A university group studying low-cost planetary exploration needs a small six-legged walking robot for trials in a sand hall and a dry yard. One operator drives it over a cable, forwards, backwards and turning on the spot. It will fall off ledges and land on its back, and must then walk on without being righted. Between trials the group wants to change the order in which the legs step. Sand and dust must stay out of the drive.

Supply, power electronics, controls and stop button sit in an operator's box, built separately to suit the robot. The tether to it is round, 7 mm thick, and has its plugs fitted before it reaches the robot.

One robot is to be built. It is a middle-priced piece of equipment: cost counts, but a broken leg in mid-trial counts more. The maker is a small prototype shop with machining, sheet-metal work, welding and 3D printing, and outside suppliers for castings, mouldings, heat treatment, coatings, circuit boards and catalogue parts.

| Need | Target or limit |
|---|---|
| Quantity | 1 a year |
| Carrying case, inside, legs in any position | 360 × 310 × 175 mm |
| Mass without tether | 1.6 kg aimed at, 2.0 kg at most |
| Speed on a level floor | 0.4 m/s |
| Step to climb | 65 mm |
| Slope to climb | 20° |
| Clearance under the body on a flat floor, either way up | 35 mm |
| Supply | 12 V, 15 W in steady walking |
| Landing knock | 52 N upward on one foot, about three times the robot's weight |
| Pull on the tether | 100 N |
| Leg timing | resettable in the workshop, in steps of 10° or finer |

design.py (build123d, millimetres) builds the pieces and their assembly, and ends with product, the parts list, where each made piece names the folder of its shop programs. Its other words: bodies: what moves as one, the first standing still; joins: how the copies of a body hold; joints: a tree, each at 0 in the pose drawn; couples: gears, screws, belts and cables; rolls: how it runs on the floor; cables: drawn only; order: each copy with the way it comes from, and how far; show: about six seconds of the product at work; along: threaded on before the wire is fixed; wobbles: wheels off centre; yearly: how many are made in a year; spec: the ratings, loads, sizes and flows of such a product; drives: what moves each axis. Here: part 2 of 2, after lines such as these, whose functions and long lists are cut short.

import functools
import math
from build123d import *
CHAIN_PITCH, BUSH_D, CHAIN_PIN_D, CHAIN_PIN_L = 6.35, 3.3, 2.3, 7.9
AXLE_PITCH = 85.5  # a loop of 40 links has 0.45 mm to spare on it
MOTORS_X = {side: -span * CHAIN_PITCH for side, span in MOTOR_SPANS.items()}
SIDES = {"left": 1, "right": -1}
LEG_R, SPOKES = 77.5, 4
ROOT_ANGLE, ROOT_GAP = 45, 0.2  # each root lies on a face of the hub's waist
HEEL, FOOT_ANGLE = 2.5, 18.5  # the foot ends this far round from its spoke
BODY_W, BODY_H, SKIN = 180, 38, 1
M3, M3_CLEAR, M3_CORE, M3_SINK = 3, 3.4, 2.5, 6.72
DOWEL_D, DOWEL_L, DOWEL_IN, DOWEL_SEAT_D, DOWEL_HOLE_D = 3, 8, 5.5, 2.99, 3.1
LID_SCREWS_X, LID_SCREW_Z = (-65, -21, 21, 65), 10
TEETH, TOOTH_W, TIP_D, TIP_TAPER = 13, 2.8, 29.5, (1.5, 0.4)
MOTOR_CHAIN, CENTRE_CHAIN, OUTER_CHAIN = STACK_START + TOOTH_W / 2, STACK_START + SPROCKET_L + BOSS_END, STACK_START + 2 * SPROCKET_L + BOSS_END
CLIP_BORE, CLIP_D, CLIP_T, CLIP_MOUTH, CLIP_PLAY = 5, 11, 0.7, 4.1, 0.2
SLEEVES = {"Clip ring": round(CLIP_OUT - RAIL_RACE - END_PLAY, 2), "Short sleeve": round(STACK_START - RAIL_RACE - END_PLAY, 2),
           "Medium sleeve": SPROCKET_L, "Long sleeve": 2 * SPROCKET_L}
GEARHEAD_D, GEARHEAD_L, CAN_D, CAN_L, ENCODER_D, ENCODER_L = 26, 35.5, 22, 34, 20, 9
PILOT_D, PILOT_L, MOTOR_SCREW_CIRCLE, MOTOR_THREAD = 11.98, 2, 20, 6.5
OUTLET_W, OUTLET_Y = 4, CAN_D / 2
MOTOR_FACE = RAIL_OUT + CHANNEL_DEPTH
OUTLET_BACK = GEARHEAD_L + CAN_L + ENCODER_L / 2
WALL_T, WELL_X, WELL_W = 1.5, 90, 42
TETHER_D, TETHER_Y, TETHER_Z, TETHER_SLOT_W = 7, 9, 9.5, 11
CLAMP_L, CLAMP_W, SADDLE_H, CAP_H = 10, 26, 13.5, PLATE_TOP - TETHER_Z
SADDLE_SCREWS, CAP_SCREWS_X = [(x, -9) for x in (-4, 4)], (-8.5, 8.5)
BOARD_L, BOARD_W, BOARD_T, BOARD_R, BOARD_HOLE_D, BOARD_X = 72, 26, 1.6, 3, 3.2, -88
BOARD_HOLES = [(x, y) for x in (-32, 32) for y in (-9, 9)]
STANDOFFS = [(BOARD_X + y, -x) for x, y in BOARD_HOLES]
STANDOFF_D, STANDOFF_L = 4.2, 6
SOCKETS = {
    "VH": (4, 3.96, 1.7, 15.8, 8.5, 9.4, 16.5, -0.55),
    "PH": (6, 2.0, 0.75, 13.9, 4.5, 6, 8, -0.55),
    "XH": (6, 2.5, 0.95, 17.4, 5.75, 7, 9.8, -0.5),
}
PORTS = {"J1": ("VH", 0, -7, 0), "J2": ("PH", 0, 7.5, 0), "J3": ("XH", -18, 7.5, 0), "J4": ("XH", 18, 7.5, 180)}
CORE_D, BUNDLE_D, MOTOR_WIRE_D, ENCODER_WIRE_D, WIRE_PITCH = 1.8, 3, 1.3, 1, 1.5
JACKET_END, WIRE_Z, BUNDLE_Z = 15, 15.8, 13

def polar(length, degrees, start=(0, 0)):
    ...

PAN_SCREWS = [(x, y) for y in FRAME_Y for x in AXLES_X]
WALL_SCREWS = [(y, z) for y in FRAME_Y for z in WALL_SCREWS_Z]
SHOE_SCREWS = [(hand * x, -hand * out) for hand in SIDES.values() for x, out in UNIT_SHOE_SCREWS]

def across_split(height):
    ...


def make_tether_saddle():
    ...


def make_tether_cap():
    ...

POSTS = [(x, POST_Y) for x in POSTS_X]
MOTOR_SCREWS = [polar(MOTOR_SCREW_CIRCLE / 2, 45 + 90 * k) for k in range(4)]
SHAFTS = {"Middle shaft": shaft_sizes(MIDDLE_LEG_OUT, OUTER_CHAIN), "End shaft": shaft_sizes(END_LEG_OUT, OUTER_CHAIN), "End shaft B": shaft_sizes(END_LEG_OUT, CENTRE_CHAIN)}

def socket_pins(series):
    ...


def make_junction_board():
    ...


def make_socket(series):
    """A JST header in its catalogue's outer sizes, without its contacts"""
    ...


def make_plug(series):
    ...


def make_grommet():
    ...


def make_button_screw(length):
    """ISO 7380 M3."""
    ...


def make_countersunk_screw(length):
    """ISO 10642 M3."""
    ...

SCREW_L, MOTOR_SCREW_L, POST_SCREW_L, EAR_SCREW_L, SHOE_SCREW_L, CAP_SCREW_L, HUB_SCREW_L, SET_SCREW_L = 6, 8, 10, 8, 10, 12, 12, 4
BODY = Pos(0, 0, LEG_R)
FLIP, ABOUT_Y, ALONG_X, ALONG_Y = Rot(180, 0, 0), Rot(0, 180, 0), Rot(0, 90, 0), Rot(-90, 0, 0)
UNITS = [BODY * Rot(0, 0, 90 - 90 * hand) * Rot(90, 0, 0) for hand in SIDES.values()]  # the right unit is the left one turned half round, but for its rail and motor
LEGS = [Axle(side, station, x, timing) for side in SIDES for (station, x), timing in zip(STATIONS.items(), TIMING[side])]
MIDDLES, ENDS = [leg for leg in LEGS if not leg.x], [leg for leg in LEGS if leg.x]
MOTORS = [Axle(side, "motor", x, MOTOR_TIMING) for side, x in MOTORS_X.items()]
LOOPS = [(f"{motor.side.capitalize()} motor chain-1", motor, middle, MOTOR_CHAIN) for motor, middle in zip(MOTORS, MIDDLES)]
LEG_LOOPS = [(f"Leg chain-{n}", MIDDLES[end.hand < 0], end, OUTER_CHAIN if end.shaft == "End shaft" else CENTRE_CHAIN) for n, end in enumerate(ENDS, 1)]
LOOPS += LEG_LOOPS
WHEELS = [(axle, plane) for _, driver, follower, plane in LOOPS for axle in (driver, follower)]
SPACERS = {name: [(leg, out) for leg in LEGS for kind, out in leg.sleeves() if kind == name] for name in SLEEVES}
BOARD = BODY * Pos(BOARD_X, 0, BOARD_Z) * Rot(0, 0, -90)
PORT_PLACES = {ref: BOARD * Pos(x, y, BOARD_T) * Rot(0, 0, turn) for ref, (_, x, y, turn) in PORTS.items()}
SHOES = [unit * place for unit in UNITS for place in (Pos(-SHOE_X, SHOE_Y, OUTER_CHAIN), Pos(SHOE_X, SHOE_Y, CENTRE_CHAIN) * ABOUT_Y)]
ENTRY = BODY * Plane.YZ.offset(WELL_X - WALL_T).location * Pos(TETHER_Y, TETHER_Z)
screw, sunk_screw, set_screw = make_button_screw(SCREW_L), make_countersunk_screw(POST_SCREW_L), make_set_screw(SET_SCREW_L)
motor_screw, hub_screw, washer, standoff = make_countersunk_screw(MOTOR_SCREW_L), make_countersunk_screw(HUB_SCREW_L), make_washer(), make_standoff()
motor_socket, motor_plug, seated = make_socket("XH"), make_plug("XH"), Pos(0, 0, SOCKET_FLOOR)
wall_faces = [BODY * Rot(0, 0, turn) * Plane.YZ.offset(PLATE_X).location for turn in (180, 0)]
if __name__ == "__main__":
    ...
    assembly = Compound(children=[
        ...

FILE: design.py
        *[BODY * Pos(x, y, -BODY_H / 2) * FLIP * make_button_screw(SHOE_SCREW_L) for x, y in SHOE_SCREWS],  # Shoe screw
        *[face * Pos(y, z, WALL_T) * screw for face in wall_faces for y, z in WALL_SCREWS],  # Wall screw
        *[BODY * Pos(x, y, -BODY_H / 2) * standoff for x, y in STANDOFFS],  # Standoff
        BOARD * make_junction_board(),  # Junction board-1
        *[BOARD * Pos(x, y, BOARD_T) * screw for x, y in BOARD_HOLES],  # Board screw
        PORT_PLACES["J1"] * make_socket("VH"),  # Power socket-1
        PORT_PLACES["J1"] * seated * make_plug("VH"),  # Power plug-1
        PORT_PLACES["J2"] * make_socket("PH"),  # Signal socket-1
        PORT_PLACES["J2"] * seated * make_plug("PH"),  # Signal plug-1
        *[PORT_PLACES[ref] * motor_socket for ref in ("J3", "J4")],  # Motor socket
        *[PORT_PLACES[ref] * seated * motor_plug for ref in ("J3", "J4")],  # Motor plug
        ENTRY * make_tether_saddle(),  # Tether saddle-1
        ENTRY * make_tether_cap(),  # Tether cap-1
        ENTRY * Pos(0, 0, -CLAMP_L) * make_grommet(),  # Grommet-1
        *[ENTRY * Pos(x, y, WALL_T) * screw for x, y in SADDLE_SCREWS],  # Saddle screw
        *[ENTRY * face.location * make_countersunk_screw(CAP_SCREW_L) for face in across_split(CAP_H)],  # Cap screw
    ])


# ---------------------------------------------------------------- Product

def copies(name, count, group=0):
    """The names of the group-th lot of so many copies."""
    return [f"{name}-{group * count + k + 1}" for k in range(count)]


def point(x, y, z):
    return [round(v, 3) for v in (BODY * Pos(x, y, z)).position]


def direction(x, y, z, frame=BODY):
    return [round(v, 5) for v in ((frame * Pos(x, y, z)).position - frame.position).normalized()]


def put(names, way, travel):
    return {"put": [names] if isinstance(names, str) else names, "from": way, "travel": travel}


def shaft_of(leg):
    return f"{leg.shaft}-{1 + (leg.hand < 0)}"


def rail_of(axle):
    return f"{axle.side.capitalize()} rail-1"


def wheel_of(axle, plane):
    return f"Sprocket-{WHEELS.index((axle, plane)) + 1}"


def wheels_on(axle):
    """The sprockets of a shaft, and their set screws."""
    return [f"{name}-{n}" for n, (other, _) in enumerate(WHEELS, 1) if other is axle for name in ("Sprocket", "Set screw")]


def sleeves_of(leg):
    """The sleeves of a shaft, with the inner end of each."""
    return {f"{name}-{SPACERS[name].index((leg, out)) + 1}": out for name, out in leg.sleeves()}


def leg_body(n, leg):
    return [shaft_of(leg), *wheels_on(leg), *sleeves_of(leg), f"Shaft clip-{n + 1}", *copies("Bearing inner ring", 2, n), f"Hub-{n + 1}", f"Hub screw-{n + 1}",
            *copies("Spoke", SPOKES, n), *copies("Spoke screw", SPOKES, n)]


def bearing_step(number, way):
    return put([f"Bearing outer ring-{number}", f"Bearing inner ring-{number}"], way, 8)


def set_screw_step(axle, plane):
    return put(f"Set screw-{WHEELS.index((axle, plane)) + 1}", direction(1, 0, 0, axle.at(0)), 10)


def chain_steps(chain, driver, follower, plane):
    """An endless loop is laid over its two sprockets on the bench, timed by their marks, and slid onto the shafts with them."""
    pair = [{"put": [wheel_of(driver, plane), wheel_of(follower, plane)]}, {"put": [chain], "in_place": "wound"}]
    return [{"group": f"{chain} with sprockets", "steps": pair}, put(f"@{chain} with sprockets", direction(0, driver.hand, 0), 45),
            *[set_screw_step(axle, plane) for axle in (driver, follower)]]


def motor_steps(n, motor):
    """The motor gets its carrier and sprocket on the bench, comes down into the rail's notch, and is held by its far ear.
    Slid toward the middle shaft, it gives the chain slack: the joining link goes in over the near ear, with its clip toward the side plate."""
    out, back = direction(0, -motor.hand, 0), direction(0, motor.hand, 0)
    module = [{"put": [f"Motor carrier-{n + 1}"]}, put([f"Gearmotor-{n + 1}", f"Gearmotor shaft-{n + 1}"], back, 25), put(copies("Motor screw", len(MOTOR_SCREWS), n), out, 20),
              put(wheel_of(motor, MOTOR_CHAIN), out, 15), set_screw_step(motor, MOTOR_CHAIN)]
    ears = [[put(washer, UPWARD, 10), put(screw, UPWARD, 15)] for washer, screw in zip(copies("Carrier washer", 2, n), copies("Carrier screw", 2, n))]
    far, near = ears[::motor.hand]
    return [{"group": f"{motor.side} motor", "steps": module}, put(f"@{motor.side} motor", UPWARD, 40), *far, {"put": [LOOPS[n][0]], "in_place": "wound"}, *near]


def unit_steps(n, motor):
    """One side's drive is stacked on its side plate, from the outer chain inward, clipped, and closed in by the rail; the motor and its chain come last.
    The plate lies on a block, whose blind holes hold the shafts at their depth until the clips are in."""
    out, back = direction(0, -motor.hand, 0), direction(0, motor.hand, 0)
    legs = {k: leg for k, leg in enumerate(LEGS) if leg.side == motor.side}
    loops = sorted((loop for loop in LEG_LOOPS if loop[1].side == motor.side), key=lambda loop: -loop[3])
    sleeves = {name: start for leg in legs.values() for name, start in sleeves_of(leg).items()}
    rings, inner, outer, outermost = [put([name for name in sleeves if sleeves[name] == start], back, 45) for start in sorted(set(sleeves.values()))]
    inner_wall = [{"put": [rail_of(motor)]}, *[bearing_step(2 * k + 1, out) for k in legs], put(copies("Dowel", len(POSTS), n), DOWNWARD, 10)]
    unit = [{"put": [f"Side plate-{n + 1}"]}, put(copies("Felt washer", 3, n), back, 8), *[bearing_step(2 * k + 2, back) for k in legs],
            put([shaft_of(leg) for leg in legs.values()], back, 60), outermost, outer, *[step for loop in loops for step in chain_steps(*loop)],
            put(wheel_of(MIDDLES[n], MOTOR_CHAIN), back, 25), set_screw_step(MIDDLES[n], MOTOR_CHAIN), inner,
            *[put(f"Shaft clip-{k + 1}", direction(-1, 0, 0, leg.at(0)), 12) for k, leg in legs.items()], rings,
            put(copies("Post", len(POSTS), n), back, 45), put(copies("Plate screw", len(POSTS), n), out, 15),
            {"group": f"{motor.side} rail", "steps": inner_wall}, put(f"@{motor.side} rail", back, 15), put(copies("Rail screw", len(POSTS), n), back, 15),
            *motor_steps(n, motor)]
    return [{"group": f"{motor.side} unit", "steps": unit}, put(f"@{motor.side} unit", UPWARD, 50)]


def leg_steps(leg):
    """A leg is built on the bench, its A2-70 spoke screws tightened to 0.9 N m, and goes on and off by its one end screw."""
    n, out = LEGS.index(leg), direction(0, -leg.hand, 0)
    steps = [{"put": [f"Hub-{n + 1}"]}]
    for k, place in enumerate(leg.spokes(), SPOKES * n + 1):
        steps += [put(f"{name}-{k}", direction(0, 1, 0, place), 10) for name in ("Spoke", "Spoke screw")]
    return [{"group": leg.name, "steps": steps}, put(f"@{leg.name}", out, 45), put(f"Hub screw-{n + 1}", out, 15)]


def cable(d, finish, *stations):
    """Stations are a point and the way on from it, in the body's coordinates."""
    return {"d": d, "finish": finish, "through": [["body", point(*at), direction(*way)] for at, way in stations]}


def plug_top(ref, along=0.0):
    """Where a wire enters a plug, in the body's coordinates."""
    *_, mated, shift = SOCKETS[PORTS[ref][0]]
    return (PORT_PLACES[ref] * Pos(along, shift, mated)).position - BODY.position


def down_into(plug, height, d):
    """From a level run toward the nose, round a bend into a plug."""
    radius = 3.5 * d
    return [((plug.X + radius, plug.Y, height), (-1, 0, 0)), ((plug.X, plug.Y, height - radius), (0, 0, -1)), (plug, (0, 0, -1))]


def tether_core(d, finish, offset, height, plug):
    """From the end of the tether's jacket, over the motors and between their gearheads, into a plug."""
    return cable(d, finish, ((JACKET_END, TETHER_Y + offset[0], TETHER_Z + offset[1]), (-1, 0, 0)),
                 ((MOTORS_X["right"] + CAN_D / 2, plug.Y, height), (-1, 0, 0)), *down_into(plug, height, d))


def motor_wires(motor, ref):
    """Six single wires rise from a motor's tail, and run forward to its plug."""
    kinds = [(MOTOR_WIRE_D, "red"), (MOTOR_WIRE_D, "black"), *[(ENCODER_WIRE_D, colour) for colour in ("green", "blue", "yellow", "white")]]
    wires, rise = [], WIRE_Z - OUTLET_Y
    for k, ((d, colour), (along, _)) in enumerate(zip(kinds, socket_pins("XH"))):
        y, plug = motor.hand * (OUTLET_BACK - MOTOR_FACE + ((len(kinds) - 1) / 2 - k) * WIRE_PITCH), plug_top(ref, along)
        ahead = Vector(plug.X - motor.x, plug.Y - y, 0).normalized()
        wires.append(cable(d, f"{colour} plastic", ((motor.x, y, OUTLET_Y), (0, 0, 1)), (Vector(motor.x, y, WIRE_Z) + ahead * rise, ahead),
                           (Vector(plug.X, plug.Y, WIRE_Z) - ahead * rise, ahead), ((plug.X, plug.Y, OUTLET_Y), (0, 0, -1)), (plug, (0, 0, -1))))
    return wires


def sole(leg, k):
    """A spoke of a leg, and the point of its sole halfway round the foot."""
    place = leg.spokes()[k] * Pos(*polar(LEG_R, ROOT_ANGLE - FOOT_ANGLE / 2))
    return {"on": copies("Spoke", SPOKES, LEGS.index(leg))[k], "at": [round(v, 3) for v in place.position]}


def made(folder, material, finish):
    return {"folder": folder, "material": material, "finish": finish}


def button(length, finish="stainless steel"):
    return {"bought": f"ISO7380 M3x{length}", "finish": finish}


def countersunk(length):
    return {"bought": f"ISO10642 M3x{length}", "finish": "stainless steel"}


def bought_chain(span, grams, closed):
    return {"bought": f"chain ANSI 25, {round(2 * span / CHAIN_PITCH) + TEETH} links, {closed}", "material": "steel", "finish": "blackened steel", "grams": grams}


def connector(name, grams):
    return {"bought": name, "material": "PA6", "finish": "white plastic", "grams": grams}


def m3_hole(start, end):
    return {"male": False, "d": M3, "pitch": 0.5, "from": list(start), "to": list(end)}


SHEET, PLATE, HARD, SLIDING = "aluminium 5052-H32", "aluminium 6061-T6", "aluminium 7075-T6", "acetal (POM)"
SHAFT_STEEL = "hardened shaft steel"  # chromed linear shafting, hardened and ground as sold
# The gearhead is chosen for what the ground sends back: a knock on a landing foot gives 2.9 N m and 215 N of chain pull, 8 mm from its face.
# It bears 4.5 N m for good and 6 N m for a moment, and its ball bearings 175 N at 10 mm for good; the chain pulls 45 N at rated torque, 113 N at peak.
# The motor is coreless: 6200 rpm, 3.7 ohm, 18.4 mN m/A, 0.87 A for good. With 74% through the gears that is 1.13 N m/A.
MOTOR = "DC planetary gear motor 26 mm 12 V 10 W, 83:1, 60 rpm at 0.6 N m, gearhead 4.5 N m, ball-bearing output 175 N radial, with two-channel encoder"
BEARING = "flanged ball bearing F686-2RS 6x13x5"
UPWARD, DOWNWARD, FORWARD, BACKWARD = direction(0, 0, 1), direction(0, 0, -1), direction(-1, 0, 0), direction(1, 0, 0)
RATED_TORQUE, PEAK_TORQUE = 0.6, 1.5  # N m a side; the chains are 1:1
KNOCK, KNOCKED = 52, ENDS[1]

product = {
    "name": "Six-legged research walking robot",
    "yearly": 1,
    "pieces": {
        "Lid": made("lid", SHEET, "black paint"),
        "Belly pan": made("belly_pan", SHEET, "black paint"),
        "Front wall": made("front_wall", SHEET, "black paint"),
        "Rear wall": made("rear_wall", SHEET, "black paint"),
        "Lid gasket": made("lid_gasket", "foam", "dark grey foam"),
        "Front sill gasket": made("front_sill_gasket", "foam", "dark grey foam"),
        "Rear sill gasket": made("rear_sill_gasket", "foam", "dark grey foam"),
        "Tether saddle": made("tether_saddle", PLATE, "aluminium"),
        "Tether cap": made("tether_cap", PLATE, "aluminium"),
        "Side plate": made("side_plate", PLATE, "aluminium"),
        "Left rail": made("left_rail", PLATE, "aluminium"),
        "Right rail": made("right_rail", PLATE, "aluminium"),
        "Post": made("post", PLATE, "aluminium"),
        "Motor carrier": made("motor_carrier", HARD, "aluminium"),
        "Chain shoe": made("chain_shoe", SLIDING, "white plastic"),
        "Shoe shim": made("shoe_shim", SHEET, "aluminium"),
        "Lug shim": made("lug_shim", SHEET, "aluminium"),
        "Chain liner": made("chain_liner", SLIDING, "white plastic"),
        "Felt washer": made("felt_washer", "felt", "grey felt"),
        **{name: made(name.lower().replace(" ", "_"), SHAFT_STEEL, "chrome") for name in SHAFTS},
        "Sprocket": made("sprocket", HARD, "grey anodised aluminium"),
        **{name: made(name.lower().replace(" ", "_"), PLATE, "aluminium") for name in SLEEVES},
        "Hub": made("hub", HARD, "aluminium"),
        "Spoke": made("spoke", HARD, "aluminium"),
        "Junction board": made("junction_board", "FR4", "green plastic"),
        "Gearmotor": {"bought": MOTOR, "material": "steel", "finish": "zinc steel", "grams": 163,
                      "threads": [m3_hole((x, y, 0), (x, y, -MOTOR_THREAD)) for x, y in MOTOR_SCREWS]},
        "Gearmotor shaft": {"bought": MOTOR, "material": "steel", "finish": "steel", "grams": 6},
        "Leg chain": bought_chain(AXLE_PITCH, 35, "riveted endless"),
        "Left motor chain": bought_chain(-MOTORS_X["left"], 28, "closed by a joining link"),
        "Right motor chain": bought_chain(-MOTORS_X["right"], 21, "closed by a joining link"),
        "Bearing outer ring": {"bought": BEARING, "material": "bearing steel 100Cr6", "finish": "steel", "grams": 2},
        "Bearing inner ring": {"bought": BEARING, "material": "bearing steel 100Cr6", "finish": "steel", "grams": 1},
        "Dowel": {"bought": f"ISO2338 {DOWEL_D}x{DOWEL_L}", "finish": "stainless steel"},
        "Shaft clip": {"bought": f"DIN6799 {CLIP_BORE}"},
        "Set screw": {"bought": f"ISO4026 M3x{SET_SCREW_L}"},
        **{name: button(SCREW_L) for name in ("Spoke screw", "Wall screw", "Board screw")},
        **{name: button(SCREW_L, "blackened steel") for name in ("Lid screw", "Pan screw", "Saddle screw")},
        "Shoe screw": button(SHOE_SCREW_L, "blackened steel"),
        "Carrier screw": button(EAR_SCREW_L),
        "Carrier washer": {"bought": "ISO7089 M3", "finish": "stainless steel"},
        **{name: countersunk(POST_SCREW_L) for name in ("Rail screw", "Plate screw")},
        "Motor screw": countersunk(MOTOR_SCREW_L),
        "Hub screw": countersunk(HUB_SCREW_L),
        "Cap screw": countersunk(CAP_SCREW_L),
        "Standoff": {"bought": f"STANDOFF M3x{STANDOFF_L}"},
        "Power socket": connector("JST B4P-VH-B socket, 4 poles, 10 A", 1.2),
        "Power plug": connector("JST VHR-4N plug, 4 poles, 10 A", 1.8),
        "Signal socket": connector("JST B6B-PH-K socket, 6 poles, 2 A", 0.3),
        "Signal plug": connector("JST PHR-6 plug, 6 poles, 2 A", 0.4),
        "Motor socket": connector("JST B6B-XH-A socket, 6 poles, 3 A", 0.6),
        "Motor plug": connector("JST XHP-6 plug, 6 poles, 3 A", 0.7),
        "Grommet": {"bought": "EPDM sleeve grommet 7 x 10 x 12", "material": "rubber EPDM", "finish": "black rubber", "grams": 0.6},
    },
    "bodies": {
        "body": ["Belly pan-1"],
        **{motor.name: [f"Gearmotor shaft-{n}", *wheels_on(motor)] for n, motor in enumerate(MOTORS, 1)},
        **{leg.name: leg_body(n, leg) for n, leg in enumerate(LEGS)},
    },
    "joins": [
        *[[f"Bearing outer ring-{2 * n + k}", seat, "press"] for n, leg in enumerate(LEGS)  # light; the flanges hold them
          for k, seat in enumerate((rail_of(leg), f"Side plate-{1 + (leg.hand < 0)}"), 1)],
        *[[name, rail_of(motor), "press"] for n, motor in enumerate(MOTORS) for name in copies("Dowel", len(POSTS), n)],
        *[[name, "Belly pan-1", "press"] for name in copies("Standoff", 4)],  # clinched: the sheet flows into a groove under the head
        ["Lid gasket-1", "Lid-1", "glue"], ["Front sill gasket-1", "Belly pan-1", "glue"], ["Rear sill gasket-1", "Belly pan-1", "glue"],
        *[[name, "Junction board-1", "solder"] for name in ("Power socket-1", "Signal socket-1", *copies("Motor socket", 2))],
        *[[f"{kind} plug-{n}", f"{kind} socket-{n}", "snap"] for kind, n in (("Power", 1), ("Signal", 1), ("Motor", 1), ("Motor", 2))],
    ],
    "joints": [{"name": axle.name, "type": "hinge", "on": "body", "moves": axle.name, "at": point(axle.x, -axle.hand * OUTER_CHAIN, 0), "axis": direction(0, -1, 0)}
               for axle in MOTORS + LEGS],
    "couples": [{"follows": b.name, "drive": a.name, "between": [wheel_of(b, plane), wheel_of(a, plane)], "belt": chain, "ratio": 1} for chain, a, b, plane in LOOPS],
    "drives": [{"joint": motor.name, "by": [f"Gearmotor-{n}", f"Gearmotor shaft-{n}"], "rated": RATED_TORQUE, "peak": PEAK_TORQUE, "speed": 360, "brake": False}
               for n, motor in enumerate(MOTORS, 1)],
    # The operator's box (12 V 10 A supply, fuses, latching stop button in the motor supply, two H-bridges, controller) is left out.
    # Rail 12 V, left:  H-bridge A, limited to 1.4 A -> two 0.75 mm2 cores -> J1.1, J1.2 -> fuse F1 -> J3.1, J3.2 -> two AWG 22 wires -> left motor (0.56 A rated, 1.4 A peak).
    # Rail 12 V, right: H-bridge B, limited to 1.4 A -> two 0.75 mm2 cores -> J1.4, J1.3 -> fuse F2 -> J4.1, J4.2 -> two AWG 22 wires -> right motor (0.56 A rated, 1.4 A peak).
    # The controller guards the windings: it folds the limit back to 0.7 A after 5 s above it, and shuts off a side whose encoder stands for 1 s under drive.
    # F1 and F2 back it up and reset themselves: they hold 1.1 A (0.7 A at 70 C) and trip from 2.2 A; behind a failed bridge a warm, stalled motor draws 2.6 A.
    # Rail 12 V, 60 mA: the supply, ahead of the stop button -> the box's 0.25 A fuse -> two thin cores -> J2.4, J2.3 -> pins 4 and 3 of J3 and J4 -> both encoders (3.5 to 20 V).
    # Encoder channels: pins 5 and 6 of J3 and J4, pulled up on the board -> J2.2, J2.1, J2.5, J2.6 -> four thin cores -> the controller's 12 V counter inputs.
    # There is no brake; the stop button cuts both bridges.
    "cables": [
        # the first 0.3 m of the tether; it runs on for 5 m to the box, and its six thin cores are drawn as one sheathed bundle
        cable(TETHER_D, "#a9aeb6 plastic", ((JACKET_END, TETHER_Y, TETHER_Z), (1, 0, 0)), ((WELL_X, TETHER_Y, TETHER_Z), (1, 0, 0)),
              ((107, TETHER_Y, 11.5), (1, 0, 0)), ((133, TETHER_Y, 4), (3, 0, -1)), ((165, TETHER_Y, -1), (1, 0, 0)),
              ((225, TETHER_Y, -8.5), (6, 0, -1)), ((300, TETHER_Y, -19), (8, 0, -1))),
        *[tether_core(CORE_D, f"{colour} plastic", offset, WIRE_Z, plug_top("J1", along))
          for (along, _), offset, colour in zip(socket_pins("VH"), ((2.3, 0.2), (1, 1.9), (-1, 1.9), (-2.3, 0.2)), ("red", "black", "blue", "yellow"))],
        tether_core(BUNDLE_D, "white plastic", (0, -1.3), BUNDLE_Z, plug_top("J2")),
        *motor_wires(MOTORS[0], "J3"), *motor_wires(MOTORS[1], "J4"),
    ],
    "order": [
        {"put": ["Belly pan-1"]}, put(copies("Standoff", 4), DOWNWARD, 10), put(["Front sill gasket-1", "Rear sill gasket-1"], UPWARD, 15),
        put(copies("Chain liner", len(UNITS)), UPWARD, 15), put([*copies("Lug shim", len(UNITS)), *copies("Shoe shim", len(UNITS))], UPWARD, 15),
        put(copies("Chain shoe", len(SHOES)), UPWARD, 15), put(copies("Shoe screw", len(SHOE_SCREWS)), DOWNWARD, 15),
        *[step for n, motor in enumerate(MOTORS) for step in unit_steps(n, motor)], put(copies("Pan screw", len(PAN_SCREWS)), DOWNWARD, 10),
        put("Front wall-1", UPWARD, 40), put(copies("Wall screw", len(WALL_SCREWS), 0), FORWARD, 20),
        {"group": "rear wall", "steps": [{"put": ["Rear wall-1"]}, put("Tether saddle-1", FORWARD, 15), put(copies("Saddle screw", 2), BACKWARD, 20)]},
        put("@rear wall", UPWARD, 40), put(copies("Wall screw", len(WALL_SCREWS), 1), BACKWARD, 20),
        {"group": "board", "steps": [{"put": ["Junction board-1"]}, put(["Power socket-1", "Signal socket-1", *copies("Motor socket", 2)], UPWARD, 10)]},
        put("@board", UPWARD, 40), put(copies("Board screw", 4), UPWARD, 35),
        put("Grommet-1", UPWARD, 20), put("Tether cap-1", UPWARD, 15), put(copies("Cap screw", 2), UPWARD, 20),
        put(["Power plug-1", "Signal plug-1", *copies("Motor plug", 2)], UPWARD, 30),
        {"group": "lid", "steps": [{"put": ["Lid-1"]}, put("Lid gasket-1", DOWNWARD, 45)]}, put("@lid", UPWARD, 45),
        *[put(copies("Lid screw", len(LID_SCREWS_X), n), direction(0, -hand, 0), 10) for n, hand in enumerate(SIDES.values())],
        *[step for leg in MIDDLES + ENDS for step in leg_steps(leg)],
    ],
    "rolls": {"along": FORWARD, "wheels": [[leg.name, *copies("Spoke", SPOKES, n)] for n, leg in enumerate(LEGS)], "driven_by": "left middle leg", "wobbles": True},
    "show": [
        {"move": {"left motor": 360, "right motor": 360}, "seconds": 3, "steady": True},
        {"move": {"left motor": 405, "right motor": 405}, "seconds": 0.7},
        {"move": {"left motor": 0, "right motor": 0}, "seconds": 2.8},
    ],
    "spec": {
        "grams": 1600,
        "volts": 12,
        "watts": 15,  # both motors at their rated current, and the encoders
        "loads": [*[{"joint": motor.name, "newton_metres": PEAK_TORQUE} for motor in MOTORS],
                  *[{**sole(KNOCKED, k), "newtons": KNOCK, "way": UPWARD} for k in (0, 1)],  # on the foot that lands and the one that leaves
                  {"on": "Tether saddle-1", "newtons": 100, "way": BACKWARD}],  # a hand's pull on the tether, which this clamp takes
    },
}
